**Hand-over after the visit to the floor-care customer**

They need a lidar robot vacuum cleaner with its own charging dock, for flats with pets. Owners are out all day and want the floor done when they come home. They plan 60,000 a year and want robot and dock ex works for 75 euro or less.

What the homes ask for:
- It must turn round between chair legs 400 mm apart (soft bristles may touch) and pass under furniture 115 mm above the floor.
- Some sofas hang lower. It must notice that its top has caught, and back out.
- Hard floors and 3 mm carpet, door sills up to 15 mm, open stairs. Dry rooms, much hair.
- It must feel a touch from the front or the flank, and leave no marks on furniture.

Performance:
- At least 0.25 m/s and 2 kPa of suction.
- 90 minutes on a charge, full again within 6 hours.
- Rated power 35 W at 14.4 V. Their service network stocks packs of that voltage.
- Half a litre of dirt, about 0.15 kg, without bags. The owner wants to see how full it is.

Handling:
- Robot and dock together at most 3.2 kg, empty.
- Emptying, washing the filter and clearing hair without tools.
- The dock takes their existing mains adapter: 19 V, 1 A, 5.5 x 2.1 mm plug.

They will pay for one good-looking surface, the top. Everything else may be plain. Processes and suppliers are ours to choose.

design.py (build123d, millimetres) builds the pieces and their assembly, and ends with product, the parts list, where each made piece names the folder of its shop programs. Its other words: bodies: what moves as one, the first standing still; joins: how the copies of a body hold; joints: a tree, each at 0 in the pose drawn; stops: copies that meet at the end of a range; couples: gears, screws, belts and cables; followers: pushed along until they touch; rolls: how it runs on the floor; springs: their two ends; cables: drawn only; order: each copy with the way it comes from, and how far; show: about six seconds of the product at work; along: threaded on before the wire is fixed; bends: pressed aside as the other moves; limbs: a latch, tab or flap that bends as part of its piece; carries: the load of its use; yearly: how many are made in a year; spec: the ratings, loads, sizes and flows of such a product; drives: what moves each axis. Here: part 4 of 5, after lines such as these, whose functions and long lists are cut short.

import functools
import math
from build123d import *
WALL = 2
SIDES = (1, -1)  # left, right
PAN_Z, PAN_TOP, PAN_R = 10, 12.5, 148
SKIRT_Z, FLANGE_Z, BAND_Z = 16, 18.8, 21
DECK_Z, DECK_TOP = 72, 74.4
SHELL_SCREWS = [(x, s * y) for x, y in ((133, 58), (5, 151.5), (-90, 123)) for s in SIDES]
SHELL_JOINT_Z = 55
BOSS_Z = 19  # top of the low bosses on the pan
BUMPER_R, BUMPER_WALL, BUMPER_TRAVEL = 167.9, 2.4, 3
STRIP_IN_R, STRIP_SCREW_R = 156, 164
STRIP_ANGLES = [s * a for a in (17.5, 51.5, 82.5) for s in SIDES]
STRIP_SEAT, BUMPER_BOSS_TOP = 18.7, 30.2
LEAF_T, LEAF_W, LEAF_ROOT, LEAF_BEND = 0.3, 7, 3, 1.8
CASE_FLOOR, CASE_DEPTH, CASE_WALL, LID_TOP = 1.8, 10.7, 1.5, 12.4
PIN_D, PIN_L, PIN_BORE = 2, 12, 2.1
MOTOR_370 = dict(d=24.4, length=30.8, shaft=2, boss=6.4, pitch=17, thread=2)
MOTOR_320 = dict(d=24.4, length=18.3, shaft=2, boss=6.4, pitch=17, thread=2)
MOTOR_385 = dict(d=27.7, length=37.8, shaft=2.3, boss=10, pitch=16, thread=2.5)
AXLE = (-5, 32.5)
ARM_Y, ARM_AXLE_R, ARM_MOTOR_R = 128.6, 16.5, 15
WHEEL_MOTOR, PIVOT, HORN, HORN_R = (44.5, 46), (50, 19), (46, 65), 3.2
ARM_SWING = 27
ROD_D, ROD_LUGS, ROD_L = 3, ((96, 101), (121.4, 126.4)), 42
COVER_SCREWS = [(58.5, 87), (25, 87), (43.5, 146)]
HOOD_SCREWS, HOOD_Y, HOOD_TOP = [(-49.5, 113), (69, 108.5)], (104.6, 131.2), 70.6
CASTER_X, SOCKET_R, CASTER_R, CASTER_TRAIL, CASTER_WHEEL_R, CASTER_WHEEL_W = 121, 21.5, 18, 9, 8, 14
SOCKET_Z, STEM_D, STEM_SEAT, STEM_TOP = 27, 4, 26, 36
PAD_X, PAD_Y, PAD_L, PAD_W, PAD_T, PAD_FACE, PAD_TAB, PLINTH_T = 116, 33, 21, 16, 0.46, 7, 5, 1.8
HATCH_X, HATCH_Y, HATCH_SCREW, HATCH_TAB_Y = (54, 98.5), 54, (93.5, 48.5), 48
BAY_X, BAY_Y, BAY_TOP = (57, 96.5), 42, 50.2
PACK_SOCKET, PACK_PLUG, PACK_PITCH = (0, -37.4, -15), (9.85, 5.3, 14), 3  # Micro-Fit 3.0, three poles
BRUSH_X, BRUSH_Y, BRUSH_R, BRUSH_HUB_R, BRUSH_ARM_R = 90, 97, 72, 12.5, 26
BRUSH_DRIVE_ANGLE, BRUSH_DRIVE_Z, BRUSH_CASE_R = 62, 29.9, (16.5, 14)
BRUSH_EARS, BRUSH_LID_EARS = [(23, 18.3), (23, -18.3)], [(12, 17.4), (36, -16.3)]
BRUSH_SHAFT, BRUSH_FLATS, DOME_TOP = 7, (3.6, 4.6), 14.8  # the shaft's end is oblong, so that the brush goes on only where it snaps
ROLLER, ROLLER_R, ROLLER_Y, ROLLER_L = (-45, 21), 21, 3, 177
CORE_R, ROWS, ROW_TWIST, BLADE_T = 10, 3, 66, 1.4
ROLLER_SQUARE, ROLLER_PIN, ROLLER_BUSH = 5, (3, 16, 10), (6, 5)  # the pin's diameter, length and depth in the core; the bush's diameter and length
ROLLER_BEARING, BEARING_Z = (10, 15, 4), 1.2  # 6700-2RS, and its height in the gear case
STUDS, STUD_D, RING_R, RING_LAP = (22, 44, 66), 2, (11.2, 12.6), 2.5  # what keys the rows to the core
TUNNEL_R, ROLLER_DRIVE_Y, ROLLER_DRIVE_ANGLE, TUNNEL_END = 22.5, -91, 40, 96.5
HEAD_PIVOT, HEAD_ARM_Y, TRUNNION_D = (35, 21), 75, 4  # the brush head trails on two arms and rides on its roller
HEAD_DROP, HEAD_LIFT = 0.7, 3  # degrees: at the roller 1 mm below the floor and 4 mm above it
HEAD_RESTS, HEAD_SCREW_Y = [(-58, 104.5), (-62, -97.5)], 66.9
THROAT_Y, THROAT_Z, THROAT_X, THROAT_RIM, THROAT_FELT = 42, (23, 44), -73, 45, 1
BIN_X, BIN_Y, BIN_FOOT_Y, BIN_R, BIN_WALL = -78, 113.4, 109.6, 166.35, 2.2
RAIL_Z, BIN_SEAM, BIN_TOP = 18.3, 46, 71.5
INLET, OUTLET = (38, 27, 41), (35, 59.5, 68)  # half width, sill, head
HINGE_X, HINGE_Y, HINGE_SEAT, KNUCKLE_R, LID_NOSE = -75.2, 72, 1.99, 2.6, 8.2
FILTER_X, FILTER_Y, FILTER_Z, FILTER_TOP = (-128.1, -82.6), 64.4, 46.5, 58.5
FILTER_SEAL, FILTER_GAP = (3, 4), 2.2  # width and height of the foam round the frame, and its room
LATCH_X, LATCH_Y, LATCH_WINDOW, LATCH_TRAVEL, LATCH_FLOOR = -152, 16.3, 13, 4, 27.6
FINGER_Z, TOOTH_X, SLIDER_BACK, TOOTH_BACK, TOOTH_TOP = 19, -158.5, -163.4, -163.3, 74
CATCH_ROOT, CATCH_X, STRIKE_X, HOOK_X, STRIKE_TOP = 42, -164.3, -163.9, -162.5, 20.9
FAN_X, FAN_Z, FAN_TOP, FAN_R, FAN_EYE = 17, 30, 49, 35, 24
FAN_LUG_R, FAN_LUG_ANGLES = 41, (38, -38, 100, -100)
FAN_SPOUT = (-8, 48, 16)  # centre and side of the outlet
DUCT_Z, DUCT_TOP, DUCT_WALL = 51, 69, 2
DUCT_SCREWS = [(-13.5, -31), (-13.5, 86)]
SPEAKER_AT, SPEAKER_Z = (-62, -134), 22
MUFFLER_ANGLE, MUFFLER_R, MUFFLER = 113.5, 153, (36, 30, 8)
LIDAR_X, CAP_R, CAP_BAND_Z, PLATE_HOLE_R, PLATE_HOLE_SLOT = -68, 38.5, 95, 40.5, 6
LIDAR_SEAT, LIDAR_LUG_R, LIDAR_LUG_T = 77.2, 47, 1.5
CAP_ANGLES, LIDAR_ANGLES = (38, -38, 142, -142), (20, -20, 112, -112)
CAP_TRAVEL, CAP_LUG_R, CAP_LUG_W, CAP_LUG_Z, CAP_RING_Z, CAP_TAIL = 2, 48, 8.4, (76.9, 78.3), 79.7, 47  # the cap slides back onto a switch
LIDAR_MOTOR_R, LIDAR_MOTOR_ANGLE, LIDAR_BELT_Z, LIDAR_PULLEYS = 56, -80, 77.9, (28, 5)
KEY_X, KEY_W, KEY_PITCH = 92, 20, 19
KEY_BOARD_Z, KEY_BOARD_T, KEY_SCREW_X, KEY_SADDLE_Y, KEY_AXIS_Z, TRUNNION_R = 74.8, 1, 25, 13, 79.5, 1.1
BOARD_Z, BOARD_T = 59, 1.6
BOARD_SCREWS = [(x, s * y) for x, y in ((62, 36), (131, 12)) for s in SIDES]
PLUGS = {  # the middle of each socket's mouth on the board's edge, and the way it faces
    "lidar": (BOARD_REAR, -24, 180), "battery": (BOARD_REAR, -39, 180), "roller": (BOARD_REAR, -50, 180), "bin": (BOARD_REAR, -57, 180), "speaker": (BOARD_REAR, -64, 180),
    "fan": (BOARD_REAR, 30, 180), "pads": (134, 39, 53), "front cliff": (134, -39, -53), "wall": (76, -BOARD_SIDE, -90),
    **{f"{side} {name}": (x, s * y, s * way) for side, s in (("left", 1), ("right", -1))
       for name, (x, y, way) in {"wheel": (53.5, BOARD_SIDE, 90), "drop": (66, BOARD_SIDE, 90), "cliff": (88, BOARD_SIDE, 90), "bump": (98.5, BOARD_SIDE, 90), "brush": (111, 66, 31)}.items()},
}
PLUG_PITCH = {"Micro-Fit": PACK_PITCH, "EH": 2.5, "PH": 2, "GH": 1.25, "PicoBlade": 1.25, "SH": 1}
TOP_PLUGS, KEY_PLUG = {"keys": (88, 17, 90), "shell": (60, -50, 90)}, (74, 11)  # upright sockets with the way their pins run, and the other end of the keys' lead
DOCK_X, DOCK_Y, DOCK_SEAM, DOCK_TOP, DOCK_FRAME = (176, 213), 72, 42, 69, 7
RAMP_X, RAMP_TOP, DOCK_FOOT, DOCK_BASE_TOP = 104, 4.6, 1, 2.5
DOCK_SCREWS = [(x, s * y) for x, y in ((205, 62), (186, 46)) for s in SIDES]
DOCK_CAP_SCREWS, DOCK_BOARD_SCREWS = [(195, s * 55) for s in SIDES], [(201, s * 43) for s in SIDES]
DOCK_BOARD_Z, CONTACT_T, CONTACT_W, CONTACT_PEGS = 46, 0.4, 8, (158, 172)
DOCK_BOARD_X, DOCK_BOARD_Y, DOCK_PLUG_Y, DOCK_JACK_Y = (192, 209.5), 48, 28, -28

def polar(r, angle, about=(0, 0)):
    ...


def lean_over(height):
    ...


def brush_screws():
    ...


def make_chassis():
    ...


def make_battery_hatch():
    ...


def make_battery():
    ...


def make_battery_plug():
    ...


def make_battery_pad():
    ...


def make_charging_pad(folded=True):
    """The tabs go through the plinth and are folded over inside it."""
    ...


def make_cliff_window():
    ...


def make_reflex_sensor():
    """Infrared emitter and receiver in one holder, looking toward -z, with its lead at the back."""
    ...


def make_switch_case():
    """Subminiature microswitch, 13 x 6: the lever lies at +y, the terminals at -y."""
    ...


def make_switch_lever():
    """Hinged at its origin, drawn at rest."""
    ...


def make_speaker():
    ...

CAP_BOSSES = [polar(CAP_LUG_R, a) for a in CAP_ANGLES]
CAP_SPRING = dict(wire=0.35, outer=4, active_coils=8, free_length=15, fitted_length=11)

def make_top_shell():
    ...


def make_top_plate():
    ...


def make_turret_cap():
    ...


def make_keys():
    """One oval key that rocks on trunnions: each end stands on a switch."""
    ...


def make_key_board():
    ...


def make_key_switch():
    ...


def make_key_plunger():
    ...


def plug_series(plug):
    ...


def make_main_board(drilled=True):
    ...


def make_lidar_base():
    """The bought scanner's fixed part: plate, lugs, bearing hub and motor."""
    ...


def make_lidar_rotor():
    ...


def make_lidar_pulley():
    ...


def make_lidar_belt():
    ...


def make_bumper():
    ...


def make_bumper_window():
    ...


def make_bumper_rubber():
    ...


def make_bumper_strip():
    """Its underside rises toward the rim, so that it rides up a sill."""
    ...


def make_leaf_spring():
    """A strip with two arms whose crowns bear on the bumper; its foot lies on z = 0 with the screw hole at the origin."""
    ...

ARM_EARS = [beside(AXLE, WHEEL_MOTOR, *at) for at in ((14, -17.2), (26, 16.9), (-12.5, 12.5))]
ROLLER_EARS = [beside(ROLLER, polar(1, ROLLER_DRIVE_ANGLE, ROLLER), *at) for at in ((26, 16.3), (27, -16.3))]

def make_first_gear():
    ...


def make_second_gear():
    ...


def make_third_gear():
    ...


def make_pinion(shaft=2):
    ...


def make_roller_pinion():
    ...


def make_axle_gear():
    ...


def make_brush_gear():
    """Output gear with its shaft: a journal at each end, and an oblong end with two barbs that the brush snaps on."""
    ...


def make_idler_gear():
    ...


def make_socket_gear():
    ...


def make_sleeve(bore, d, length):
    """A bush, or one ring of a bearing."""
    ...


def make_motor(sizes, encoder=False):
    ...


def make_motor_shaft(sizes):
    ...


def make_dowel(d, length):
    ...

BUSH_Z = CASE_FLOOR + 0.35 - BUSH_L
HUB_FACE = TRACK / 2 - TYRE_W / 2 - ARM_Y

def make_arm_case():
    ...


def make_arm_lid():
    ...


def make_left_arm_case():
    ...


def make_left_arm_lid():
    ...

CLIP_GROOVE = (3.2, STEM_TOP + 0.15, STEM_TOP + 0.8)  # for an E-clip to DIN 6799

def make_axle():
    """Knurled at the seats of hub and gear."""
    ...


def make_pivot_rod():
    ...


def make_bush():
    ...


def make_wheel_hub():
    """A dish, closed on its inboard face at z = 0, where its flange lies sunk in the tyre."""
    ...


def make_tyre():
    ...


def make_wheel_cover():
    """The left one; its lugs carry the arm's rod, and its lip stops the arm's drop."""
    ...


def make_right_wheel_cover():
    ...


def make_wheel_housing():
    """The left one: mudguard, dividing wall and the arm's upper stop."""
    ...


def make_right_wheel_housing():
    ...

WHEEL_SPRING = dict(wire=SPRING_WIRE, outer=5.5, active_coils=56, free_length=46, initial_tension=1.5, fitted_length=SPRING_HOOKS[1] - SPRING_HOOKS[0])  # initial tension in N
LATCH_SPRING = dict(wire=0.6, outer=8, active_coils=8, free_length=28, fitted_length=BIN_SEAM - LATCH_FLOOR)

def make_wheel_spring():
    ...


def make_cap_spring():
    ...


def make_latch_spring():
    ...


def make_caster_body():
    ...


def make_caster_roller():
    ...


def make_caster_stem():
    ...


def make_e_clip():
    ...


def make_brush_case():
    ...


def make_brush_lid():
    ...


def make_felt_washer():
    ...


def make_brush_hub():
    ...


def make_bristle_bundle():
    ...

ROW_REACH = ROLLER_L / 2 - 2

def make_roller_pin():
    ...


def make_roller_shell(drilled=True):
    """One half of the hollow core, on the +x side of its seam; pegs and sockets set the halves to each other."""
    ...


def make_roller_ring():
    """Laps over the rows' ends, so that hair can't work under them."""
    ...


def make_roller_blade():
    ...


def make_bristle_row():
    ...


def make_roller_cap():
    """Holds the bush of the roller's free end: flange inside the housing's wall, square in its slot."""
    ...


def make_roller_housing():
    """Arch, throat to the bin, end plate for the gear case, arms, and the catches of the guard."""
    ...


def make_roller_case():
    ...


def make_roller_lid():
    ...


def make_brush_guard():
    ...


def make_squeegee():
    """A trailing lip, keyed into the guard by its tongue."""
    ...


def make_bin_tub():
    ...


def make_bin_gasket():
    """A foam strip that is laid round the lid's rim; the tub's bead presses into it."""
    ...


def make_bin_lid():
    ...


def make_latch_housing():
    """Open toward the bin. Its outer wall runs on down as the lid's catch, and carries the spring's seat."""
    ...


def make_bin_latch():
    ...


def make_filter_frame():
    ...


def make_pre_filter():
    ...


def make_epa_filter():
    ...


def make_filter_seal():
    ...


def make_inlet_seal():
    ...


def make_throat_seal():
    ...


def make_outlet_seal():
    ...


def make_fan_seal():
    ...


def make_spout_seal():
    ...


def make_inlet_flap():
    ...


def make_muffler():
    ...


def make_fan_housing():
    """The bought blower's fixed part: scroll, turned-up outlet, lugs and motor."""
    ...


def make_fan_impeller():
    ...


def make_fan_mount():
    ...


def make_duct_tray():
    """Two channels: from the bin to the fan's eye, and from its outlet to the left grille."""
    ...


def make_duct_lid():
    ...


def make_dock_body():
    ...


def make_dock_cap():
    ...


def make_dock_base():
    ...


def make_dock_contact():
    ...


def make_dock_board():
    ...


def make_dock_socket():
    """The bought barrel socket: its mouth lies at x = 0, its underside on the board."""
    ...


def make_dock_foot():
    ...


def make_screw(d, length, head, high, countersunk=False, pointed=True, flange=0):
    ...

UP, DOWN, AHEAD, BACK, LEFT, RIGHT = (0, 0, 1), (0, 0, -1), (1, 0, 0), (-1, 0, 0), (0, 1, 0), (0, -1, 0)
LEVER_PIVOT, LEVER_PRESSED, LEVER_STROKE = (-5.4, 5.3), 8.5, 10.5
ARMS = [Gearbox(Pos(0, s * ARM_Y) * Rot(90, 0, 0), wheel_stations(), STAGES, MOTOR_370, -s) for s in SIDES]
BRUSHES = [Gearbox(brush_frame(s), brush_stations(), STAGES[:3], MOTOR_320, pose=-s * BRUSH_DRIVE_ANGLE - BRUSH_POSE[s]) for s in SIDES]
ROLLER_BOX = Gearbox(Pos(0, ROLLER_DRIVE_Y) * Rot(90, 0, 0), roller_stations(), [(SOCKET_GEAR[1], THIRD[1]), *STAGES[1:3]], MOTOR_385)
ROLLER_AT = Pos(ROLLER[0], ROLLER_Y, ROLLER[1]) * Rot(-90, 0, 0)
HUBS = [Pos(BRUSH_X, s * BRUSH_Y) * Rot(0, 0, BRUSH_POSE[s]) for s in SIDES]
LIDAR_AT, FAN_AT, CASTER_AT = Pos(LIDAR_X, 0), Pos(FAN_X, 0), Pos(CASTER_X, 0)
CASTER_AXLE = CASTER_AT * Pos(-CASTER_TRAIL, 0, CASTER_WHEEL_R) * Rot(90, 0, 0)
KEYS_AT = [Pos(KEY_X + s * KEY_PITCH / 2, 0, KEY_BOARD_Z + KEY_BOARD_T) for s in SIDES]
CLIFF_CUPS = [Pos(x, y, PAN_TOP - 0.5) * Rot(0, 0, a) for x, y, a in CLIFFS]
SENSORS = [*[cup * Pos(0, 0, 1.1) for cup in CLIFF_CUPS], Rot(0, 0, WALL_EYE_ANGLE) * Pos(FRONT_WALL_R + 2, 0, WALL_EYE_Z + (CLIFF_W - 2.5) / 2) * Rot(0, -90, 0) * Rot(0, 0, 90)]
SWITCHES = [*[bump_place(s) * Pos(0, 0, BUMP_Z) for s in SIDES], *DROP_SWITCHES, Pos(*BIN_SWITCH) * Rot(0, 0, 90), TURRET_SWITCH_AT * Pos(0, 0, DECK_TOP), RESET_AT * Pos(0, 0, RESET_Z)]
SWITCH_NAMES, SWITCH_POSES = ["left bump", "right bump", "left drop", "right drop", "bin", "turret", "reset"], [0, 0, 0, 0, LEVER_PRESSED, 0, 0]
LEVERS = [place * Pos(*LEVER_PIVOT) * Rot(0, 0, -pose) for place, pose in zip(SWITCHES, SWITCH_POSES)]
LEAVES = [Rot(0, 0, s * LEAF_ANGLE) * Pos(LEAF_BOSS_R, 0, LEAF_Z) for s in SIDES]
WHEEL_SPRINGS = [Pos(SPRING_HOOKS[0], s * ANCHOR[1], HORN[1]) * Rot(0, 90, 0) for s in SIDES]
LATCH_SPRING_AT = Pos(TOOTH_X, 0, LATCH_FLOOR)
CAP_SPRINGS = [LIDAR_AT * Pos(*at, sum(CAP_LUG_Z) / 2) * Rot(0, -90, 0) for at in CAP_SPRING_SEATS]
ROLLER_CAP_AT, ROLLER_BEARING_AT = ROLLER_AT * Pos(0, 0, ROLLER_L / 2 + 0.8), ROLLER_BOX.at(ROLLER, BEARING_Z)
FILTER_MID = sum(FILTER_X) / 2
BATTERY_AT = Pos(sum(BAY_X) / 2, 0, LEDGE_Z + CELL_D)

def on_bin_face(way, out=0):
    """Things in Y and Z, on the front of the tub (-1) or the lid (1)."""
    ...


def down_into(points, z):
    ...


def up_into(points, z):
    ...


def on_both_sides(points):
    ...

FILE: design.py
FASTENERS = {
    "Body screw": {"shell": up_into(SHELL_SCREWS, SHELL_JOINT_Z - WALL), "housings": down_into(on_both_sides(HOOD_SCREWS), BOSS_Z + WALL)},
    "Flange screw": {"cap": down_into([(LIDAR_X + x, y) for x, y in CAP_BOSSES], CAP_LUG_Z[1] + 0.2), "head": down_into(on_both_sides([(HEAD_PIVOT[0], HEAD_SCREW_Y)]), HEAD_PIVOT[1] + TRUNNION_D / 2 + 0.2)},
    "Cover screw": {"covers": up_into(on_both_sides(COVER_SCREWS), PAN_Z + 0.1), "hatch": up_into(on_both_sides([HATCH_SCREW]), PAN_Z + 0.1)},
    "Long screw": {"strip": up_into([polar(STRIP_SCREW_R, a) for a in STRIP_ANGLES], STRIP_SEAT), "brushes": down_into(brush_screws(), BRUSH_DRIVE_Z - CASE_DEPTH + 2.5)},
    "Small screw": {"board": down_into(BOARD_SCREWS, BOARD_Z + BOARD_T), "duct": down_into(DUCT_SCREWS, DUCT_Z + DUCT_WALL),
                    "lidar": down_into([polar(LIDAR_LUG_R, a, (LIDAR_X, 0)) for a in LIDAR_ANGLES], LIDAR_SEAT + LIDAR_LUG_T),
                    "keys": down_into([(KEY_X + s * KEY_SCREW_X, 0) for s in SIDES], KEY_BOARD_Z + KEY_BOARD_T), "leaves": [leaf * Pos(0, 0, LEAF_T) for leaf in LEAVES],
                    "roller drive": [ROLLER_BOX.at(ear, lean_over(ear[1] - ROLLER[1] - 2) - 2.4, over=True) for ear in ROLLER_EARS],
                    "dock board": down_into(DOCK_BOARD_SCREWS, DOCK_BOARD_Z + BOARD_T), "dock cap": up_into(DOCK_CAP_SCREWS, DOCK_SEAM - WALL)},
    "Lid screw": {"left arm": [ARMS[0].at(ear, LID_TOP - 0.1) for ear in ARM_EARS], "right arm": [ARMS[1].at(ear, LID_TOP - 0.1) for ear in ARM_EARS],
                  "roller": [ROLLER_BOX.at(ear, LID_TOP - 0.1) for ear in ROLLER_EARS], "dock": up_into(DOCK_SCREWS, DOCK_FOOT + 0.1),
                  "left brush": [BRUSHES[0].at(ear, LID_TOP - 0.1) for ear in BRUSH_LID_EARS], "right brush": [BRUSHES[1].at(ear, LID_TOP - 0.1) for ear in BRUSH_LID_EARS]},
    "Motor screw": {"left arm": ARMS[0].screws(), "right arm": ARMS[1].screws(), "left brush": BRUSHES[0].screws(), "right brush": BRUSHES[1].screws()},
    "Gear pin": {"left arm": ARMS[0].pins(), "right arm": ARMS[1].pins(), "left brush": BRUSHES[0].pins(), "right brush": BRUSHES[1].pins(), "roller": ROLLER_BOX.pins()},
}
DOCK_FEET = on_both_sides([(110, 58), (200, 36)])


def places(piece):
    return [place for group in FASTENERS[piece].values() for place in group]


if __name__ == "__main__":
    body_screw, long_screw, small_screw = make_screw(2.9, 9.5, 5.5, 2.41), make_screw(2.2, 9.5, 4.2, 1.83), make_screw(2.2, 6.5, 4.2, 1.83)
    cover_screw, lid_screw = make_screw(2.9, 9.5, 5.5, 0, countersunk=True), make_screw(2.2, 6.5, 3.8, 0, countersunk=True)
    motor_screw, roller_motor_screw = make_screw(2, 4, 4, 1.6, pointed=False), make_screw(2.5, 4, 5, 2.1, pointed=False)
    first_gear, second_gear, third_gear, axle_gear, brush_gear, pinion = make_first_gear(), make_second_gear(), make_third_gear(), make_axle_gear(), make_brush_gear(), make_pinion()
    wheel_motor, wheel_shaft, brush_motor, brush_shaft = make_motor(MOTOR_370, encoder=True), make_motor_shaft(MOTOR_370), make_motor(MOTOR_320), make_motor_shaft(MOTOR_320)
    gear_pin, axle, bush, hub, tyre, rod, wheel_spring = make_dowel(PIN_D, PIN_L), make_axle(), make_bush(), make_wheel_hub(), make_tyre(), make_pivot_rod(), make_wheel_spring()
    brush_case, brush_lid, felt, brush_hub, bundle = make_brush_case(), make_brush_lid(), make_felt_washer(), make_brush_hub(), make_bristle_bundle()
    roller_shell, blade, bristle_row, hinge_pin = make_roller_shell(), make_roller_blade(), make_bristle_row(), make_dowel(PIN_D, 20)
    pad, cliff_window, sensor, switch, lever, leaf = make_charging_pad(), make_cliff_window(), make_reflex_sensor(), make_switch_case(), make_switch_lever(), make_leaf_spring()
    key_switch, key_plunger, fan_mount, contact, foot = make_key_switch(), make_key_plunger(), make_fan_mount(), make_dock_contact(), make_dock_foot()
    flange_screw, cap_spring, roller_ring = make_screw(2.2, 6.5, 4.2, 1.83, flange=8), make_cap_spring(), make_roller_ring()

    assembly = Compound(children=[
        Location() * make_chassis(),  # Chassis-1
        Location() * make_battery_hatch(),  # Battery hatch-1
        BATTERY_AT * make_battery(),  # Battery-1
        BATTERY_AT * Pos(*PACK_SOCKET) * make_battery_plug(),  # Battery plug-1
        Pos(sum(BAY_X) / 2, 0, BAY_TOP - 2) * make_battery_pad(),  # Battery pad-1
        *[Pos(PAD_X, s * PAD_Y, PAD_FACE) * pad for s in SIDES],  # Charging pad
        *[place * cliff_window for place in CLIFF_CUPS],  # Cliff window
        *[place * sensor for place in SENSORS],  # Infrared sensor
        *[place * switch for place in SWITCHES],  # Microswitch
        *[place * lever for place in LEVERS],  # Switch lever
        Pos(*SPEAKER_AT, SPEAKER_Z + 1.1) * make_speaker(),  # Speaker-1
        Rot(0, 0, MUFFLER_ANGLE) * Pos(MUFFLER_R - MUFFLER[2] / 2, 0, BAND_Z + 1 + MUFFLER[1] / 2) * Location(Plane.YZ) * make_muffler(),  # Exhaust foam-1
        Pos(0, 0, BOARD_Z) * make_main_board(),  # Main board-1
        Location() * make_top_shell(),  # Top shell-1
        Location() * make_top_plate(),  # Top plate-1
        Location() * make_keys(),  # Keys-1
        Pos(KEY_X, 0, KEY_BOARD_Z) * make_key_board(),  # Key board-1
        *[place * key_switch for place in KEYS_AT],  # Key switch
        *[place * key_plunger for place in KEYS_AT],  # Key plunger
        LIDAR_AT * make_turret_cap(),  # Turret cap-1
        *[place * cap_spring for place in CAP_SPRINGS],  # Cap spring
        LIDAR_AT * make_lidar_base(),  # Lidar base-1
        LIDAR_AT * make_lidar_rotor(),  # Lidar head-1
        LIDAR_AT * Pos(*polar(LIDAR_MOTOR_R, LIDAR_MOTOR_ANGLE)) * make_lidar_pulley(),  # Lidar pulley-1
        LIDAR_AT * make_lidar_belt(),  # Lidar belt-1
        Location() * make_bumper(),  # Bumper-1
        Location() * make_bumper_window(),  # Bumper window-1
        Location() * make_bumper_rubber(),  # Bumper rubber-1
        Location() * make_bumper_strip(),  # Bumper strip-1
        *[place * leaf for place in LEAVES],  # Leaf spring
        Location() * make_wheel_cover(),  # Left wheel cover-1
        Location() * make_right_wheel_cover(),  # Right wheel cover-1
        Location() * make_wheel_housing(),  # Left wheel housing-1
        Location() * make_right_wheel_housing(),  # Right wheel housing-1
        ARMS[0].frame * make_left_arm_case(),  # Left arm case-1
        ARMS[0].frame * make_left_arm_lid(),  # Left arm lid-1
        ARMS[1].frame * make_arm_case(),  # Right arm case-1
        ARMS[1].frame * make_arm_lid(),  # Right arm lid-1
        *[arm.at(PIVOT, ROD_LUGS[0][0] - ARM_Y) * rod for arm in ARMS],  # Pivot rod
        *[place * wheel_spring for place in WHEEL_SPRINGS],  # Wheel spring
        *[arm.can() * wheel_motor for arm in ARMS],  # Wheel motor
        *[arm.can() * wheel_shaft for arm in ARMS],  # Wheel motor shaft
        *[box.gear(-1) * pinion for box in (*ARMS, *BRUSHES)],  # Pinion
        *[arm.gear(3) * first_gear for arm in ARMS],  # First gear
        *[box.gear(2, wheel_high=box in ARMS) * second_gear for box in (*ARMS, *BRUSHES, ROLLER_BOX)],  # Second gear
        *[box.gear(1, wheel_high=box in BRUSHES) * third_gear for box in (*ARMS, *BRUSHES)],  # Third gear
        *[arm.gear(0, wheel_high=True) * axle_gear for arm in ARMS],  # Axle gear
        *[arm.at(AXLE, 0) * axle for arm in ARMS],  # Axle
        *[arm.at(AXLE, BUSH_Z) * bush for arm in ARMS],  # Axle bush
        *[arm.at(AXLE, HUB_FACE) * hub for arm in ARMS],  # Wheel hub
        *[arm.at(AXLE, HUB_FACE, -90) * tyre for arm in ARMS],  # Tyre
        CASTER_AT * make_caster_body(),  # Caster body-1
        CASTER_AT * make_caster_stem(),  # Caster stem-1
        CASTER_AT * Pos(0, 0, CLIP_GROOVE[1]) * make_e_clip(),  # Caster clip-1
        CASTER_AXLE * make_caster_roller(),  # Caster wheel-1
        CASTER_AXLE * Pos(0, 0, -11) * make_dowel(3, 22),  # Caster pin-1
        *[box.frame * brush_case for box in BRUSHES],  # Brush case
        *[box.frame * brush_lid for box in BRUSHES],  # Brush lid
        *[box.can() * brush_motor for box in BRUSHES],  # Brush motor
        *[box.can() * brush_shaft for box in BRUSHES],  # Brush motor shaft
        *[box.gear(0) * brush_gear for box in BRUSHES],  # Brush gear
        *[Pos(BRUSH_X, s * BRUSH_Y, DOME_TOP) * felt for s in SIDES],  # Felt washer
        *[place * brush_hub for place in HUBS],  # Side brush hub
        *[place * Rot(0, 0, a) * bundle for place in HUBS for a in (0, 120, 240)],  # Side brush bristles
        Location() * make_roller_housing(),  # Roller housing-1
        ROLLER_BOX.frame * make_roller_case(),  # Roller gear case-1
        ROLLER_BOX.frame * make_roller_lid(),  # Roller gear lid-1
        ROLLER_BOX.can() * make_motor(MOTOR_385),  # Roller motor-1
        ROLLER_BOX.can() * make_motor_shaft(MOTOR_385),  # Roller motor shaft-1
        *[place * roller_motor_screw for place in ROLLER_BOX.screws()],  # Roller motor screw
        ROLLER_BOX.gear(-1) * make_roller_pinion(),  # Roller pinion-1
        ROLLER_BOX.gear(1, wheel_high=True) * make_idler_gear(),  # Idler gear-1
        ROLLER_BOX.gear(0, wheel_high=True) * make_socket_gear(),  # Socket gear-1
        *[ROLLER_AT * Rot(0, 0, a) * roller_shell for a in (0, 180)],  # Roller shell
        *[ROLLER_AT * Rot(0, 0, k * 360 / ROWS) * blade for k in range(ROWS)],  # Roller blade
        *[ROLLER_AT * Rot(0, 0, (k + 0.5) * 360 / ROWS) * bristle_row for k in range(ROWS)],  # Roller bristles
        *[ROLLER_AT * Rot(a, 0, 0) * Pos(0, 0, ROW_REACH - RING_LAP) * roller_ring for a in (0, 180)],  # Roller ring
        ROLLER_AT * Pos(0, 0, ROLLER_L / 2 - ROLLER_PIN[2]) * make_roller_pin(),  # Roller pin-1
        ROLLER_CAP_AT * make_roller_cap(),  # Roller bearing cap-1
        ROLLER_CAP_AT * make_sleeve(ROLLER_PIN[0] + 0.04, *ROLLER_BUSH),  # Roller bush-1
        ROLLER_BEARING_AT * make_sleeve(12.6, *ROLLER_BEARING[1:]),  # Roller bearing outer ring-1
        ROLLER_BEARING_AT * make_sleeve(ROLLER_BEARING[0], 12.5, ROLLER_BEARING[2]),  # Roller bearing inner ring-1
        Pos(THROAT_X - THROAT_FELT, 0) * Location(Plane.YZ) * make_throat_seal(),  # Throat seal-1
        Location() * make_brush_guard(),  # Brush guard-1
        Location() * make_squeegee(),  # Squeegee-1
        FAN_AT * make_fan_housing(),  # Fan-1
        FAN_AT * make_fan_impeller(),  # Fan impeller-1
        *[FAN_AT * Pos(*polar(FAN_LUG_R, a), FAN_Z - 2) * fan_mount for a in FAN_LUG_ANGLES],  # Fan mount
        Pos(FAN_X, 0, DUCT_Z - 3) * make_fan_seal(),  # Fan seal-1
        Pos(*FAN_SPOUT[:2], DUCT_Z - 3) * make_spout_seal(),  # Spout seal-1
        Location() * make_duct_tray(),  # Duct tray-1
        Location() * make_duct_lid(),  # Duct lid-1
        Location() * make_bin_tub(),  # Bin tub-1
        Location() * make_bin_lid(),  # Bin lid-1
        Location() * make_bin_gasket(),  # Bin gasket-1
        *[Pos(HINGE_X, s * HINGE_Y - 10, BIN_SEAM) * Rot(-90, 0, 0) * hinge_pin for s in SIDES],  # Hinge pin
        Location() * make_latch_housing(),  # Latch housing-1
        Location() * make_bin_latch(),  # Bin latch-1
        LATCH_SPRING_AT * make_latch_spring(),  # Latch spring-1
        Location() * make_filter_frame(),  # Filter frame-1
        Pos(0, 0, FILTER_TOP - FILTER_SEAL[1] - 0.5) * make_filter_seal(),  # Filter seal-1
        Pos(FILTER_MID, 0, FILTER_Z + 1.5) * make_pre_filter(),  # Foam filter-1
        Pos(FILTER_MID, 0, FILTER_Z + 4.5) * make_epa_filter(),  # EPA filter-1
        on_bin_face(-1) * make_inlet_seal(),  # Inlet seal-1
        on_bin_face(1) * make_outlet_seal(),  # Outlet seal-1
        on_bin_face(-1, -BIN_WALL - 0.5) * make_inlet_flap(),  # Inlet flap-1
        Location() * make_dock_body(),  # Dock body-1
        Location() * make_dock_cap(),  # Dock cap-1
        Location() * make_dock_base(),  # Dock base-1
        Pos(0, 0, DOCK_BOARD_Z) * make_dock_board(),  # Dock board-1
        Pos(DOCK_X[1] - 0.7, DOCK_JACK_Y, DOCK_BOARD_Z + BOARD_T) * make_dock_socket(),  # Dock socket-1
        *[Pos(0, s * PAD_Y, DOCK_BASE_TOP) * contact for s in SIDES],  # Dock contact
        *[Pos(*at) * foot for at in DOCK_FEET],  # Dock foot
        *[place * gear_pin for place in places("Gear pin")],  # Gear pin
        *[place * body_screw for place in places("Body screw")],  # Body screw
        *[place * cover_screw for place in places("Cover screw")],  # Cover screw
        *[place * long_screw for place in places("Long screw")],  # Long screw
        *[place * small_screw for place in places("Small screw")],  # Small screw
        *[place * lid_screw for place in places("Lid screw")],  # Lid screw
        *[place * motor_screw for place in places("Motor screw")],  # Motor screw
        *[place * flange_screw for place in places("Flange screw")],  # Flange screw
    ])


# ---- Product
def copies(piece, *numbers):
    return [f"{piece}-{n}" for n in numbers]


def used(piece, use):
    """The names of a fastener's copies that serve one use."""
    uses = [name for name, group in FASTENERS[piece].items() for _ in group]
    return [f"{piece}-{n}" for n, name in enumerate(uses, 1) if name == use]


def spot(place, *point):
    return [round(c, 3) for c in (place * Pos(*(point or (0, 0, 0)))).position]


def aim(place, *way):
    return [round(a - b, 3) for a, b in zip(spot(place, *way), spot(place))]


def put(names, way=UP, travel=70, **words):
    return {"put": [names] if isinstance(names, str) else list(names), "from": list(way), "travel": travel, **words}


def group(name, first, *steps):
    return {"group": name, "steps": [{"put": [first] if isinstance(first, str) else first}, *steps]}


def hinge(name, on, at, axis, **words):
    return {"name": name, "type": "hinge", "on": on, "moves": name, "at": list(at), "axis": list(axis), **words}


def made(name, material, finish, **words):
    return {name: {"folder": name.lower().replace(" ", "_"), "material": material, "finish": finish, **words}}


def bought(what, finish, material, grams, **words):
    return {"bought": what, "finish": finish, "material": material, "grams": grams, **words}


def motor_pieces(name, what, sizes, grams):
    pitch = {2: 0.4, 2.5: 0.45}[sizes["thread"]]
    holes = [{"male": False, "d": sizes["thread"], "pitch": pitch, "from": [s * sizes["pitch"] / 2, 0, 0], "to": [s * sizes["pitch"] / 2, 0, -3]} for s in SIDES]
    return {name: bought(what, "zinc steel", "steel", grams, threads=holes), f"{name} shaft": bought(what, "stainless steel", "steel", 0.25)}


def tapping(d, length, pitch, grams):
    return bought(f"countersunk tapping screw {d} x {length}", "zinc steel", "steel", grams, threads=[{"male": True, "d": d, "pitch": -pitch, "from": [0, 0, -0.45 * d], "to": [0, 0, -length]}])


BLACK, GLOSS, SMOKED, NATURAL = "#1c1c1d plastic", "#0e0e0f plastic", "#3a3d40 clear", "#ece9df plastic"
LIDAR = "360 degree triangulation laser scanner with motor, belt and optical encoder, 5 V 1.5 W"
BLOWER = "brushless suction motor with impeller, scroll, driver and Hall sensors, 14.4 V 20 W, 18000 rpm, 2.3 kPa"
SWITCH, KEY_SWITCH = "hinged-lever microswitch 12.8 x 5.8, 30 V 0.5 A, with solder lugs", "tactile switch 6 x 6 x 4.3, surface mount, 2.6 N"
SEALED_BEARING = "sealed ball bearing 6700-2RS, 10 x 15 x 4"
HOUSINGS = ["Chassis", "Battery hatch", "Top shell", "Turret cap", "Bumper", "Bumper strip", "Left wheel cover", "Right wheel cover", "Left wheel housing", "Right wheel housing",
            "Wheel hub", "Caster body", "Roller housing", "Roller shell", "Roller ring", "Brush guard", "Duct tray", "Duct lid", "Filter frame", "Dock body", "Dock base"]
GEAR_CASES = ["Left arm case", "Left arm lid", "Right arm case", "Right arm lid", "Brush case", "Brush lid", "Roller gear case", "Roller gear lid"]
GEARS = ["Pinion", "Roller pinion", "First gear", "Second gear", "Third gear", "Axle gear", "Brush gear", "Idler gear", "Socket gear", "Roller bearing cap"]
FOAMS = ["Battery pad", "Exhaust foam", "Foam filter", "Filter seal", "Inlet seal", "Outlet seal", "Fan seal", "Spout seal"]
MADE = [*[made(name, "ABS", BLACK) for name in HOUSINGS], *[made(name, "PA6", BLACK) for name in GEAR_CASES],
        *[made(name, "acetal (POM)", NATURAL) for name in GEARS], *[made(name, "foam", "dark grey foam") for name in FOAMS],
        *[made(name, "rubber", "black rubber") for name in ("Tyre", "Bumper rubber", "Fan mount", "Roller blade", "Squeegee", "Inlet flap")],
        *[made(name, "PC", SMOKED) for name in ("Bumper window", "Cliff window")], *[made(name, "PC", "#45484b translucent plastic") for name in ("Bin tub", "Bin lid", "Latch housing")],
        *[made(name, "cold-heading steel C10C", "zinc steel") for name in ("Axle", "Pivot rod", "Caster stem")],
        *[made(name, "spring steel", "spring steel") for name in ("Wheel spring", "Latch spring", "Cap spring")],
        *[made(name, "FR4", "green plastic") for name in ("Main board", "Key board", "Dock board")],
        made("Top plate", "PC", "#c6c8ca paint"), made("Keys", "PC", GLOSS), made("Dock cap", "PC", "#232426 translucent plastic"),
        made("Bin latch", "ABS", "#d8d9da plastic"), made("Caster wheel", "acetal (POM)", BLACK),
        made("Side brush hub", "PA6", BLACK), *[made(name, "felt", "grey felt") for name in ("Felt washer", "Throat seal")], made("Charging pad", "brass C260", "nickel", set=True),
        made("Leaf spring", "stainless spring steel 301", "stainless steel", flexible=True), made("Dock contact", "phosphor bronze", "nickel", flexible=True)]

BOUGHT = {
    **motor_pieces("Wheel motor", "370 brushed DC motor 14.4 V 6000 rpm 3 W with Hall encoder, suppressor and knurled shaft", MOTOR_370, 56),
    **motor_pieces("Brush motor", "320 brushed DC motor 14.4 V 5000 rpm 1 W with suppressor and knurled shaft", MOTOR_320, 30),
    **motor_pieces("Roller motor", "385 brushed DC motor 14.4 V 8000 rpm 8 W with suppressor and knurled shaft", MOTOR_385, 75),
    "Lidar base": bought(LIDAR, BLACK, "ABS", 88), "Lidar head": bought(LIDAR, GLOSS, "ABS", 76), "Lidar pulley": bought(LIDAR, BLACK, "acetal", 1),
    "Lidar belt": bought("round belt 1.5 mm", "black rubber", "rubber", 0.6),
    "Fan": bought(BLOWER, BLACK, "PBT", 105), "Fan impeller": bought(BLOWER, BLACK, "PBT", 25),
    "Battery": bought("lithium-ion battery pack 14.4 V 2.6 Ah, 4 x 18650, with protection board and thermistor", "#2f62b5 plastic", "lithium cells", 200),
    "Battery plug": bought("Micro-Fit 3.0 plug housing, 3 poles, 8.5 A", BLACK, "PA6", 0.8),
    "Microswitch": bought(SWITCH, BLACK, "PBT", 0.45), "Switch lever": bought(SWITCH, "stainless steel", "stainless steel", 0.1),
    "Key switch": bought(KEY_SWITCH, "stainless steel", "PA6", 0.2), "Key plunger": bought(KEY_SWITCH, BLACK, "PA6", 0.03),
    "Infrared sensor": bought("reflective infrared sensor, emitter and phototransistor in a holder, 3.3 V", BLACK, "ABS", 1.2),
    "Speaker": bought("voice speaker 28 mm, 8 ohm 1 W", "zinc steel", "steel", 5.5),
    "Axle bush": bought("sintered bronze bush 5 x 9 x 8", "bronze", "sintered bronze", 2.4),
    "Roller bush": bought("sintered bronze bush 3 x 6 x 5", "bronze", "sintered bronze", 0.7), "Roller pin": bought("hardened steel pin 3 x 16 with a retaining groove", "stainless steel", "steel", 0.9),
    "Roller bearing outer ring": bought(SEALED_BEARING, "stainless steel", "steel", 1.1), "Roller bearing inner ring": bought(SEALED_BEARING, "stainless steel", "steel", 0.8),
    "Side brush bristles": bought("nylon bristle bundle 57 long", "#2a2822 plastic", "PA6", 0.6, flexible=True),
    "Roller bristles": bought("nylon bristle strip 173 x 11 with six studs", "#17181a plastic", "PA6", 3.2, flexible=True),
    "EPA filter": bought("pleated EPA filter pack 126 x 43 x 7.5", "white paper", "filter paper", 7),
    "Bin gasket": bought("self-adhesive foam strip 1.5 x 2", "dark grey foam", "foam", 0.3),
    "Dock socket": bought("barrel socket for 5.5 x 2.1 mm plugs, board mounted", BLACK, "PBT", 2),
    "Dock foot": bought("self-adhesive rubber foot 10 x 1", "black rubber", "rubber", 0.1),
    "Gear pin": {"bought": "ISO2338 2x12"}, "Hinge pin": bought("knurled steel pin 2 x 20", "zinc steel", "steel", 0.5), "Caster pin": bought("steel pin 3 x 22, knurled at both ends", "zinc steel", "steel", 1.2), "Caster clip": {"bought": "DIN6799 3.2"},
    "Body screw": {"bought": "TAPPING 2.9x9.5"}, "Long screw": {"bought": "TAPPING 2.2x9.5"}, "Small screw": {"bought": "TAPPING 2.2x6.5"},
    "Cover screw": tapping(2.9, 9.5, 1.305, 0.45), "Lid screw": tapping(2.2, 6.5, 0.99, 0.18),
    "Flange screw": bought("tapping screw 2.2 x 6.5 with a flange head of 8", "zinc steel", "steel", 0.45, threads=[{"male": True, "d": 2.2, "pitch": -0.99, "from": [0, 0, 0], "to": [0, 0, -6.5]}]),
    "Motor screw": {"bought": "ISO7045 M2x4"}, "Roller motor screw": {"bought": "ISO7045 M2.5x4"},  # both are set with thread lock
}
bodies, joints, joins, stops, couples, followers, drives, springs, bends, aside = {"frame": []}, [], [], [], [], [], [], [], [], []


def add_train(box, output, on, axis, gears, shaft):
    """Bodies, hinges and meshes of a gear train; gears: from the output's own gear back to the pinion."""
    driver = output
    for k, (gear, (wheel, pinion)) in enumerate(zip(gears[1:], box.pairs), 1):
        name = f"{output} motor" if gear == gears[-1] else f"{output} stage {k}"
        bodies[name] = [gear, shaft] if gear == gears[-1] else [gear]
        joints.append(hinge(name, on, spot(box.at(box.stations[k], 6)), axis))
        couples.append({"follows": name, "drive": driver, "ratio": -wheel / pinion, "between": [gear, gears[k - 1]]})
        driver = name
    joins.append([gears[-1], shaft, "press"])


def fill_case(box, case, pins, motor, screws, gears):
    """The steps that put pins, motor and greased gears into a gear case."""
    joins.extend([dowel, case, "press"] for dowel in pins)
    return [put(pins, box.way(), 16), put(motor, box.way(-1), 10), put(screws, box.way(), 16), *[put(gear, box.way(), 32) for gear in gears]]


for n, (s, side, arm, brush) in enumerate(zip(SIDES, ("left", "right"), ARMS, BRUSHES), 1):
    # wheel module
    case, lid, cover, housing = (f"{side.title()} {piece}-1" for piece in ("arm case", "arm lid", "wheel cover", "wheel housing"))
    motor, pins, inboard, outboard = [f"Wheel motor-{n}", f"Wheel motor shaft-{n}"], used("Gear pin", f"{side} arm"), arm.way(-1), arm.way()
    bodies[f"{side} arm"] = [case, lid, motor[0], f"Axle bush-{n}", f"Pivot rod-{n}", *pins, *used("Motor screw", f"{side} arm"), *used("Lid screw", f"{side} arm")]
    bodies[f"{side} wheel"] = [f"{piece}-{n}" for piece in ("Wheel hub", "Tyre", "Axle", "Axle gear")]
    joints += [hinge(f"{side} arm", "frame", (PIVOT[0], s * ROD_LUGS[1][0], PIVOT[1]), RIGHT, range=[0, ARM_SWING], lifted=True), hinge(f"{side} wheel", f"{side} arm", (AXLE[0], s * ARM_Y, AXLE[1]), LEFT)]
    stops += [{"joint": f"{side} arm", "at": 0, "between": [case, housing]}, {"joint": f"{side} arm", "at": ARM_SWING, "between": [case, cover]}]
    add_train(arm, f"{side} wheel", f"{side} arm", LEFT, [f"{gear}-{n}" for gear in ("Axle gear", "Third gear", "Second gear", "First gear", "Pinion")], motor[1])
    joins += [[f"{a}-{n}", f"{b}-{n}", "press"] for a, b in (("Tyre", "Wheel hub"), ("Wheel hub", "Axle"), ("Axle gear", "Axle"))] + [[f"Axle bush-{n}", case, "press"], [f"Pivot rod-{n}", case, "press"]]
    drives.append({"joint": f"{side} wheel", "by": motor, "rated": 0.15, "peak": 0.8, "speed": 510})
    springs.append({"copy": f"Wheel spring-{n}", "from": ["frame", spot(WHEEL_SPRINGS[n - 1])], "to": [f"{side} arm", spot(WHEEL_SPRINGS[n - 1], 0, 0, WHEEL_SPRING["fitted_length"])]})
    followers.append({"joint": f"{side} drop lever", "between": [f"Switch lever-{n + 2}", motor[0]], "toward": -1})
    aside += [group(f"{side} axle", f"Axle-{n}", put(f"Axle gear-{n}", outboard, 12)), group(f"{side} wheel", f"Wheel hub-{n}", put(f"Tyre-{n}", outboard, 22)),
              group(f"{side} arm", case, put(f"Axle bush-{n}", outboard, 20),
                    *fill_case(arm, case, pins, motor, used("Motor screw", f"{side} arm"), [f"{gear}-{n}" for gear in ("Pinion", "First gear", "Third gear", "Second gear")]),
                    put(f"@{side} axle", outboard, 34), put(lid, outboard, 8), put(used("Lid screw", f"{side} arm"), outboard, 12), put(f"@{side} wheel", inboard, 24)),
              group(f"{side} wheel module", cover, put(f"@{side} arm", UP, 30), put(f"Pivot rod-{n}", inboard, ROD_L + 6))]

    # side brush
    motor, bristles = [f"Brush motor-{n}", f"Brush motor shaft-{n}"], copies("Side brush bristles", *range(3 * n - 2, 3 * n + 1))
    gears = [f"Brush gear-{n}", *[f"{gear}-{n + 2}" for gear in ("Third gear", "Second gear", "Pinion")]]
    bodies[f"{side} brush"] = [gears[0], f"Side brush hub-{n}", *bristles]
    joints.append(hinge(f"{side} brush", "frame", (BRUSH_X, s * BRUSH_Y, DOME_TOP), (0, 0, -s)))
    add_train(brush, f"{side} brush", "frame", (0, 0, -s), gears, motor[1])
    joins += [[f"Side brush hub-{n}", gears[0], "snap"], *[[tuft, f"Side brush hub-{n}", "glue"] for tuft in bristles]]
    drives.append({"joint": f"{side} brush", "by": motor, "rated": 0.04, "peak": 0.15, "speed": 1020})
    aside += [group(f"{side} brush drive", f"Brush case-{n}",
                    *fill_case(brush, f"Brush case-{n}", used("Gear pin", f"{side} brush"), motor, used("Motor screw", f"{side} brush"), [gears[3], gears[2], gears[0], gears[1]]),
                    put(f"Brush lid-{n}", DOWN, 16), put(used("Lid screw", f"{side} brush"), DOWN, 12)),
              group(f"{side} brush", f"Side brush hub-{n}", put(bristles, UP, 10))]

    # bumper's spring and switch
    bends.append([f"Leaf spring-{n}", "Bumper-1"])
    followers.append({"joint": f"{side} bump lever", "between": [f"Switch lever-{n}", "Bumper-1"], "toward": -1})

bends.append(["Side brush bristles-6", "Tyre-2"])

for n, (name, lever_at, pose) in enumerate(zip(SWITCH_NAMES, LEVERS, SWITCH_POSES), 1):
    bodies[f"{name} lever"] = [f"Switch lever-{n}"]
    joints.append(hinge(f"{name} lever", "frame", spot(lever_at, 0, 0, 2.9), aim(lever_at, 0, 0, -1), range=[-pose, LEVER_STROKE - pose]))

# turret cap
bodies["turret"] = ["Turret cap-1"]
joints.append({"name": "turret", "type": "slide", "on": "frame", "moves": "turret", "at": [LIDAR_X, 0, CAP_LUG_Z[1]], "axis": list(BACK), "range": [0, CAP_TRAVEL]})
stops += [{"joint": "turret", "at": at, "between": ["Turret cap-1", "Top shell-1"]} for at in (0, CAP_TRAVEL)]
followers.append({"joint": "turret lever", "between": ["Switch lever-6", "Turret cap-1"], "toward": -1})
springs += [{"copy": f"Cap spring-{n}", "from": ["turret", spot(place)], "to": ["frame", spot(place, 0, 0, CAP_SPRING["fitted_length"])]} for n, place in enumerate(CAP_SPRINGS, 1)]

# brush head: the floor carries it by its roller, and lifts it
BEARING_RINGS = ["Roller bearing outer ring-1", "Roller bearing inner ring-1"]
bodies["brush head"] = ["Roller housing-1", "Throat seal-1", "Roller gear case-1", "Roller gear lid-1", "Roller motor-1", *copies("Roller motor screw", 1, 2), BEARING_RINGS[0], "Roller bearing cap-1", "Roller bush-1",
                        "Brush guard-1", "Squeegee-1", *used("Gear pin", "roller"), *used("Lid screw", "roller"), *used("Small screw", "roller drive")]
joints.append(hinge("brush head", "frame", (HEAD_PIVOT[0], 0, HEAD_PIVOT[1]), LEFT, range=[-HEAD_DROP, HEAD_LIFT], holds_by="load", lifted=True))
stops += [{"joint": "brush head", "at": -HEAD_DROP, "between": ["Roller housing-1", "Chassis-1"]}, {"joint": "brush head", "at": HEAD_LIFT, "between": ["Roller housing-1", "Duct tray-1"]}]

# roller
ROWS_ON_ROLLER = [*copies("Roller blade", 1, 2, 3), *copies("Roller bristles", 1, 2, 3)]
ROW_WAYS = [aim(ROLLER_AT * Rot(0, 0, (k + shift) * 360 / ROWS), 1, 0, 0) for shift in (0, 0.5) for k in range(ROWS)]
bodies["roller"] = ["Socket gear-1", BEARING_RINGS[1], *copies("Roller shell", 1, 2), *copies("Roller ring", 1, 2), "Roller pin-1", *ROWS_ON_ROLLER]
joints.append(hinge("roller", "brush head", spot(ROLLER_AT), LEFT))  # sweeps to the rear and, by its vee, to the middle
add_train(ROLLER_BOX, "roller", "brush head", LEFT, ["Socket gear-1", "Idler gear-1", "Second gear-5", "Roller pinion-1"], "Roller motor shaft-1")
drives.append({"joint": "roller", "by": ["Roller motor-1", "Roller motor shaft-1"], "rated": 0.04, "peak": 0.2, "speed": 7800})
joins += [["Roller shell-1", "Roller shell-2", "weld"], *[[row, "Roller shell-1" if way[0] > 0 else "Roller shell-2", "glue"] for row, way in zip(ROWS_ON_ROLLER, ROW_WAYS)]]  # a row that winds across the seam is glued to both halves
joins += [*[[ring, "Roller shell-1", "glue"] for ring in copies("Roller ring", 1, 2)], ["Roller bush-1", "Roller bearing cap-1", "press"],
          [BEARING_RINGS[0], "Roller gear case-1", "press"], [BEARING_RINGS[1], "Socket gear-1", "press"], ["Throat seal-1", "Roller housing-1", "glue"]]
aside += [group("roller drive", "Roller gear case-1", put(BEARING_RINGS, RIGHT, 14),
                *fill_case(ROLLER_BOX, "Roller gear case-1", used("Gear pin", "roller"), ["Roller motor-1", "Roller motor shaft-1"], copies("Roller motor screw", 1, 2),
                           ["Roller pinion-1", "Second gear-5", "Socket gear-1", "Idler gear-1"]), put("Roller gear lid-1", RIGHT, 8), put(used("Lid screw", "roller"), RIGHT, 12)),
          group("roller module", "Roller housing-1", put("@roller drive", RIGHT, 45), put(used("Small screw", "roller drive"), LEFT, 10), put("Throat seal-1", BACK, 8)),
          group("roller cap", "Roller bearing cap-1", put("Roller bush-1", RIGHT, 8)),
          group("roller", "Roller shell-1", put("Roller pin-1", BACK, 8), put("Roller shell-2", BACK, 15), *[put(row, way, 25) for row, way in zip(ROWS_ON_ROLLER, ROW_WAYS)],
                put("Roller ring-1", LEFT, 8), put("Roller ring-2", RIGHT, 8), put("@roller cap", LEFT, 10))]

# caster, lidar, fan, bumper and bin
BIN_LID = ["Bin lid-1", "Bin gasket-1", "Latch housing-1", "Latch spring-1", "Filter frame-1", "Filter seal-1", "Foam filter-1", "EPA filter-1", "Outlet seal-1"]
DOCK = ["Dock body-1", "Dock cap-1", "Dock base-1", "Dock board-1", "Dock socket-1", *copies("Dock contact", 1, 2), *copies("Dock foot", 1, 2, 3, 4),
        *used("Small screw", "dock board"), *used("Small screw", "dock cap"), *used("Lid screw", "dock")]
BIN_OUT, LID_SWING, CATCH_BEND, OFF_RAMP, DOCK_AWAY = 140, 110, 4.5, 70, 300
bodies.update({"caster": ["Caster body-1", "Caster stem-1", "Caster clip-1", "Caster pin-1"], "caster wheel": ["Caster wheel-1"], "lidar": ["Lidar head-1"], "lidar motor": ["Lidar pulley-1"],
               "fan": ["Fan impeller-1"], "bumper": ["Bumper-1", "Bumper window-1", "Bumper rubber-1", "Bumper strip-1", *used("Long screw", "strip")],
               "bin": ["Bin tub-1", "Inlet seal-1", "Inlet flap-1", *copies("Hinge pin", 1, 2)], "bin lid": BIN_LID, "bin latch": ["Bin latch-1"], "dock": DOCK})
joints += [hinge("caster", "frame", (CASTER_X, 0, STEM_SEAT), UP), hinge("caster wheel", "caster", spot(CASTER_AXLE), LEFT),
           hinge("lidar", "frame", (LIDAR_X, 0, 82), UP), hinge("lidar motor", "frame", (*polar(LIDAR_MOTOR_R, LIDAR_MOTOR_ANGLE, (LIDAR_X, 0)), DECK_TOP), UP), hinge("fan", "frame", (FAN_X, 0, FAN_Z), DOWN),
           {"name": "bumper", "type": "slide", "on": "frame", "moves": "bumper", "at": [STRIP_SCREW_R, 0, BAND_Z], "axis": list(BACK), "range": [0, BUMPER_TRAVEL]},  # struck on a flank it also gives sideways in its slots
           {"name": "bin", "type": "slide", "on": "frame", "moves": "bin", "at": [BIN_X, 0, RAIL_Z], "axis": list(BACK), "range": [0, BIN_OUT], "comes_out": True, "after": {"bin latch": LATCH_TRAVEL}},
           hinge("bin lid", "bin", (HINGE_X, 0, BIN_SEAM), LEFT, range=[0, LID_SWING], after={"bin latch": LATCH_TRAVEL, "bin": BIN_OUT, "lid catch": CATCH_BEND}, holds_by="hand"),  # shut, its catch holds it
           {"name": "bin latch", "type": "slide", "on": "bin lid", "moves": "bin latch", "at": [TOOTH_X, 0, BIN_SEAM], "axis": list(DOWN), "range": [0, LATCH_TRAVEL]},
           {"name": "dock", "type": "slide", "on": "frame", "moves": "dock", "at": [DOCK_X[0], 0, RAMP_TOP], "axis": list(AHEAD), "range": [0, DOCK_AWAY], "loose": True}]
stops += [{"joint": "bumper", "at": 0, "between": ["Bumper strip-1", "Chassis-1"]}, {"joint": "bumper", "at": BUMPER_TRAVEL, "between": ["Bumper strip-1", "Chassis-1"]},
          {"joint": "bin lid", "at": LID_SWING, "between": ["Bin lid-1", "Bin tub-1"]},
          {"joint": "bin latch", "at": 0, "between": ["Bin latch-1", "Bin lid-1"]}, {"joint": "bin latch", "at": LATCH_TRAVEL, "between": ["Bin latch-1", "Latch housing-1"]}]
couples.append({"follows": "lidar motor", "drive": "lidar", "between": ["Lidar pulley-1", "Lidar head-1"], "belt": "Lidar belt-1"})
drives += [{"joint": "lidar", "by": ["Lidar base-1", "Lidar pulley-1"], "rated": 0.004, "peak": 0.02, "speed": 1800},
           {"joint": "fan", "by": ["Fan-1", "Fan impeller-1"], "rated": 0.008, "peak": 0.02, "speed": 108000}]
followers.append({"joint": "bin lever", "between": ["Switch lever-5", "Bin tub-1"], "toward": -1})
springs.append({"copy": "Latch spring-1", "from": ["lid catch", spot(LATCH_SPRING_AT)], "to": ["bin latch", spot(LATCH_SPRING_AT, 0, 0, LATCH_SPRING["fitted_length"])]})
limbs = [{"name": "lid catch", "of": "Latch housing-1", "box": [[-168, -LATCH_Y, 16], [LATCH_X, LATCH_Y, CATCH_ROOT - 0.1]], "at": [CATCH_X - 0.9, 0, CATCH_ROOT], "axis": list(LEFT), "range": [0, CATCH_BEND]},
         {"name": "inlet flap", "of": "Inlet flap-1", "box": [[-45, 20, -1], [45, INLET[2], 2]], "at": [BIN_X - BIN_WALL - 0.3, 0, INLET[2]], "axis": list(LEFT), "range": [0, 50]}]

# keys
KEY_TRAVEL, KEY_ROCK = 0.4, 2.1
bodies["keys"] = ["Keys-1"]
joints.append(hinge("keys", "frame", (KEY_X, 0, KEY_AXIS_Z), LEFT, range=[-KEY_ROCK, KEY_ROCK], holds_by="hand"))  # the springs of the two switches bring it back level
for n, (s, name) in enumerate(zip(SIDES, ("start switch", "home switch")), 1):
    bodies[name] = [f"Key plunger-{n}"]
    joints.append({"name": name, "type": "slide", "on": "frame", "moves": name, "at": spot(KEYS_AT[n - 1], 0, 0, 3), "axis": list(DOWN), "range": [0, KEY_TRAVEL]})
    followers.append({"joint": name, "between": [f"Key plunger-{n}", "Keys-1"], "toward": -1})
    stops.append({"joint": "keys", "at": s * KEY_ROCK, "between": ["Keys-1", f"Key plunger-{n}"]})

joins += [*[[name, "Chassis-1", "stake"] for name in copies("Charging pad", 1, 2)], *[[name, "Chassis-1", "press"] for name in (*copies("Microswitch", 1, 2, 3, 4, 5), *copies("Fan mount", 1, 2, 3, 4))],
          ["Microswitch-6", "Top shell-1", "press"], ["Microswitch-7", "Top shell-1", "glue"],
          *[[name, "Chassis-1", "glue"] for name in (*copies("Cliff window", 1, 2, 3), "Infrared sensor-4", "Speaker-1", "Battery pad-1", "Exhaust foam-1")],
          *[[f"Infrared sensor-{n}", f"Cliff window-{n}", "glue"] for n in (1, 2, 3)], *[["Fan-1", name, "press"] for name in copies("Fan mount", 1, 2, 3, 4)],
          *[[name, "Key board-1", "solder"] for name in copies("Key switch", 1, 2)], ["Dock socket-1", "Dock board-1", "solder"], ["Top plate-1", "Top shell-1", "snap"],
          ["Bumper window-1", "Bumper-1", "glue"], ["Bumper rubber-1", "Bumper-1", "glue"], ["Brush guard-1", "Roller housing-1", "snap"], ["Squeegee-1", "Brush guard-1", "glue"],
          ["Duct lid-1", "Duct tray-1", "weld"], ["Fan seal-1", "Duct tray-1", "glue"], ["Spout seal-1", "Duct tray-1", "glue"],
          ["Caster stem-1", "Caster body-1", "press"], ["Caster pin-1", "Caster body-1", "press"], ["Caster clip-1", "Caster stem-1", "snap"],
          *[[name, "Bin tub-1", "press"] for name in copies("Hinge pin", 1, 2)], ["Inlet seal-1", "Bin tub-1", "glue"],
          ["Inlet flap-1", "Bin tub-1", "glue"],  # along its top edge only
          *[[name, "Bin lid-1", "glue"] for name in ("Outlet seal-1", "Bin gasket-1")], ["Latch housing-1", "Bin lid-1", "glue"], ["Filter seal-1", "Bin lid-1", "press"],
          ["Filter seal-1", "Filter frame-1", "glue"], ["EPA filter-1", "Filter frame-1", "press"], ["Battery plug-1", "Battery-1", "press"],
          *[[f"Dock foot-{n}", "Dock body-1" if n % 2 else "Dock base-1", "glue"] for n in (1, 2, 3, 4)]]

order = [
    *aside,
    group("caster", "Caster body-1", put("Caster stem-1", UP, 12)), group("caster wheel", "Caster wheel-1", put("Caster pin-1", LEFT, 24)),
    group("duct", "Duct tray-1", put("Duct lid-1", UP, 8), put(["Fan seal-1", "Spout seal-1"], DOWN, 8)),
    group("key board", "Key board-1", *[put([f"Key switch-{n}", f"Key plunger-{n}"], UP, 8) for n in (1, 2)]),
    group("lidar", ["Lidar base-1", "Lidar head-1", "Lidar pulley-1"], {"put": ["Lidar belt-1"], "in_place": "wound"}),  # the scanner comes with its belt stretched on
    group("turret", "Turret cap-1", put(copies("Cap spring", 1, 2), BACK, 8)),
    group("top shell", "Top shell-1", put(["Microswitch-6", "Switch lever-6"], UP, 12), put(["Microswitch-7", "Switch lever-7"], DOWN, 30),
          put("@key board", UP, 20), put(used("Small screw", "keys"), UP, 20), put("Keys-1", UP, 12), put("@lidar", UP, 30), put(used("Small screw", "lidar"), UP, 30),
          put("@turret", UP, 30), put(used("Flange screw", "cap"), UP, 35)),
    group("bumper", "Bumper-1", put("Bumper window-1", AHEAD, 160), put("Bumper rubber-1", AHEAD, 160)),
    group("guard", "Brush guard-1", put("Squeegee-1", DOWN, 8)),
    group("filter", "Filter frame-1", put("Foam filter-1", UP, 16), put("EPA filter-1", UP, 16), put("Filter seal-1", UP, 8)),
    group("latch", "Latch housing-1", put("Latch spring-1", UP, 45), put("Bin latch-1", UP, 30)), group("battery", "Battery-1", put("Battery plug-1", UP, 35)),
    group("bin lid", "Bin lid-1", put("@filter", DOWN, 20), put("Bin gasket-1", DOWN, 8), put("Outlet seal-1", AHEAD, 12)),
    group("bin", "Bin tub-1", put("Inlet flap-1", BACK, 12), put("Inlet seal-1", AHEAD, 10), put("@bin lid", UP, 40), put("Hinge pin-1", LEFT, 24), put("Hinge pin-2", RIGHT, 24),
          {"put": ["@latch"], "path": [[0, 0, -4.85], [-20, 0, 0]]}),
    group("dock board", "Dock board-1", put("Dock socket-1", UP, 8)),
    group("dock base", "Dock base-1", put(copies("Dock contact", 1, 2), UP, 8)),  # their leads are soldered on first, and their plug goes up through the body's roof
    group("dock", "Dock body-1", put("@dock base", DOWN, 10), put(used("Lid screw", "dock"), DOWN, 12), put("@dock board", UP, 16), put(used("Small screw", "dock board"), UP, 12),
          put("Dock cap-1", UP, 30), put(used("Small screw", "dock cap"), DOWN, 45), put(copies("Dock foot", 1, 2, 3, 4), DOWN, 5)),
    {"put": ["Chassis-1"]},
    put(copies("Charging pad", 1, 2), DOWN, 10), put(copies("Cliff window", 1, 2, 3)), put(copies("Infrared sensor", 1, 2, 3, 4)),
    *[put([f"Microswitch-{n}", f"Switch lever-{n}"]) for n in (1, 2, 3, 4)],
    put(["Speaker-1", "Exhaust foam-1", *copies("Leaf spring", 1, 2), *copies("Felt washer", 1, 2), *copies("Fan mount", 1, 2, 3, 4)]), put(used("Small screw", "leaves")),
    put(["Left wheel housing-1", "Right wheel housing-1"]), put(used("Body screw", "housings")),
    put("@left wheel module", DOWN, 70), put("@right wheel module", DOWN, 70), put(used("Cover screw", "covers"), DOWN, 15), put(copies("Wheel spring", 1, 2), UP, 20),
    put("@left brush drive", UP, 75), put("@right brush drive", UP, 75), put(used("Long screw", "brushes")),
    put("@caster", DOWN, 40), put("@caster wheel", DOWN, 20), put("Caster clip-1", AHEAD, 10),
    put("@roller module"), put(used("Flange screw", "head")), put(["Microswitch-5", "Switch lever-5"]),
    put(["Fan-1", "Fan impeller-1"]), put("@duct", UP, 35), put(used("Small screw", "duct"), UP, 35),
    put("Main board-1", UP, 25), put(used("Small screw", "board"), UP, 25),
    put("Battery pad-1", DOWN, 50), put("@battery", DOWN, 45),
    put("Battery hatch-1", DOWN, 20, turn={"at": [HATCH_X[0], 0, PAN_Z], "axis": list(LEFT), "angle": 30}), put(used("Cover screw", "hatch"), DOWN, 15),
    put("@top shell", UP, 65), put(used("Body screw", "shell"), DOWN, 60),
    put("@bumper", AHEAD, 200), put("Bumper strip-1", DOWN, 20), put(used("Long screw", "strip"), DOWN, 20), put("Top plate-1", UP, 40),
    {"put": ["@roller"], "turn": {"at": [ROLLER[0], ROLLER_DRIVE_Y + 2.5, ROLLER[1]], "axis": list(BACK), "angle": 6.5}, "path": [[0, 6.5, -0.74], [0, 0, -50]]},
    put("@guard", DOWN, 30), put("@left brush", DOWN, 15), put("@right brush", DOWN, 15), put("@dock", AHEAD, 90),
    put("@bin", BACK, 110),  # the rim presses its latch down on the way in
]


def lead(d, colour, start, leave, way_points, end, arrive, body="frame"):
    """A lead from a terminal on a body, through points of the frame, to its other end."""
    points = [Vector(*point) for point in (start, *way_points, end)]
    ways = [Vector(*leave), *[(b - a).normalized() + (c - b).normalized() for a, b, c in zip(points, points[1:], points[2:])], Vector(*arrive)]
    return {"d": d, "finish": f"{colour} plastic",
            "through": [[body if k == 0 else "frame", [round(c, 2) for c in point], [round(c, 3) for c in way.normalized()]] for k, (point, way) in enumerate(zip(points, ways))]}


def socket(plug, beside=0):
    """A point inside one of the main board's sockets, and the way into it."""
    if plug in TOP_PLUGS:
        x, y, way = TOP_PLUGS[plug]
        return (*polar(beside, way, (x, y)), BOARD_Z + BOARD_T + 3), DOWN
    x, y, way = PLUGS[plug]
    return (*polar(beside, way + 90, polar(-5.5 if plug == "battery" else -3, way, (x, y))), BOARD_Z + BOARD_T + 2.5), (*polar(-1, way), 0)


def loom(plug, d, colour, start, leave, *way_points, body="frame"):
    """A sheathed lead of several cores."""
    return lead(d, colour, start, leave, way_points, *socket(plug), body)


def wires(plug, d, colours, terminals, leave, *way_points, first=0, body="frame"):
    """Single wires that run side by side, each from its terminal to its pin."""
    end, pitch = socket(plug, first)[0], PLUG_PITCH[plug_series(plug)]
    points, sides = [Vector(*p) for p in (terminals[0], *way_points, end)], [Vector(*socket(plug, first + 1)[0]) - Vector(*end)]
    for ahead, behind in zip(points[::-1], points[-3::-1]):
        run = (ahead - behind).normalized()
        sides.insert(0, (sides[0] - run * sides[0].dot(run)).normalized())
    starts, ranks = sorted(terminals, key=lambda p: sides[0].dot(Vector(*p))), [k - (len(colours) - 1) / 2 for k in range(len(colours))]
    return [lead(d, colour, start, leave, [point + side * (rank * d) for point, side in zip(points[1:-1], sides)], *socket(plug, first + rank * pitch), body) for colour, start, rank in zip(colours, starts, ranks)]


def motor_tags(box):
    return [spot(box.can(), 0, s * box.motor["d"] * 0.33, -box.motor["length"] - 3) for s in SIDES]
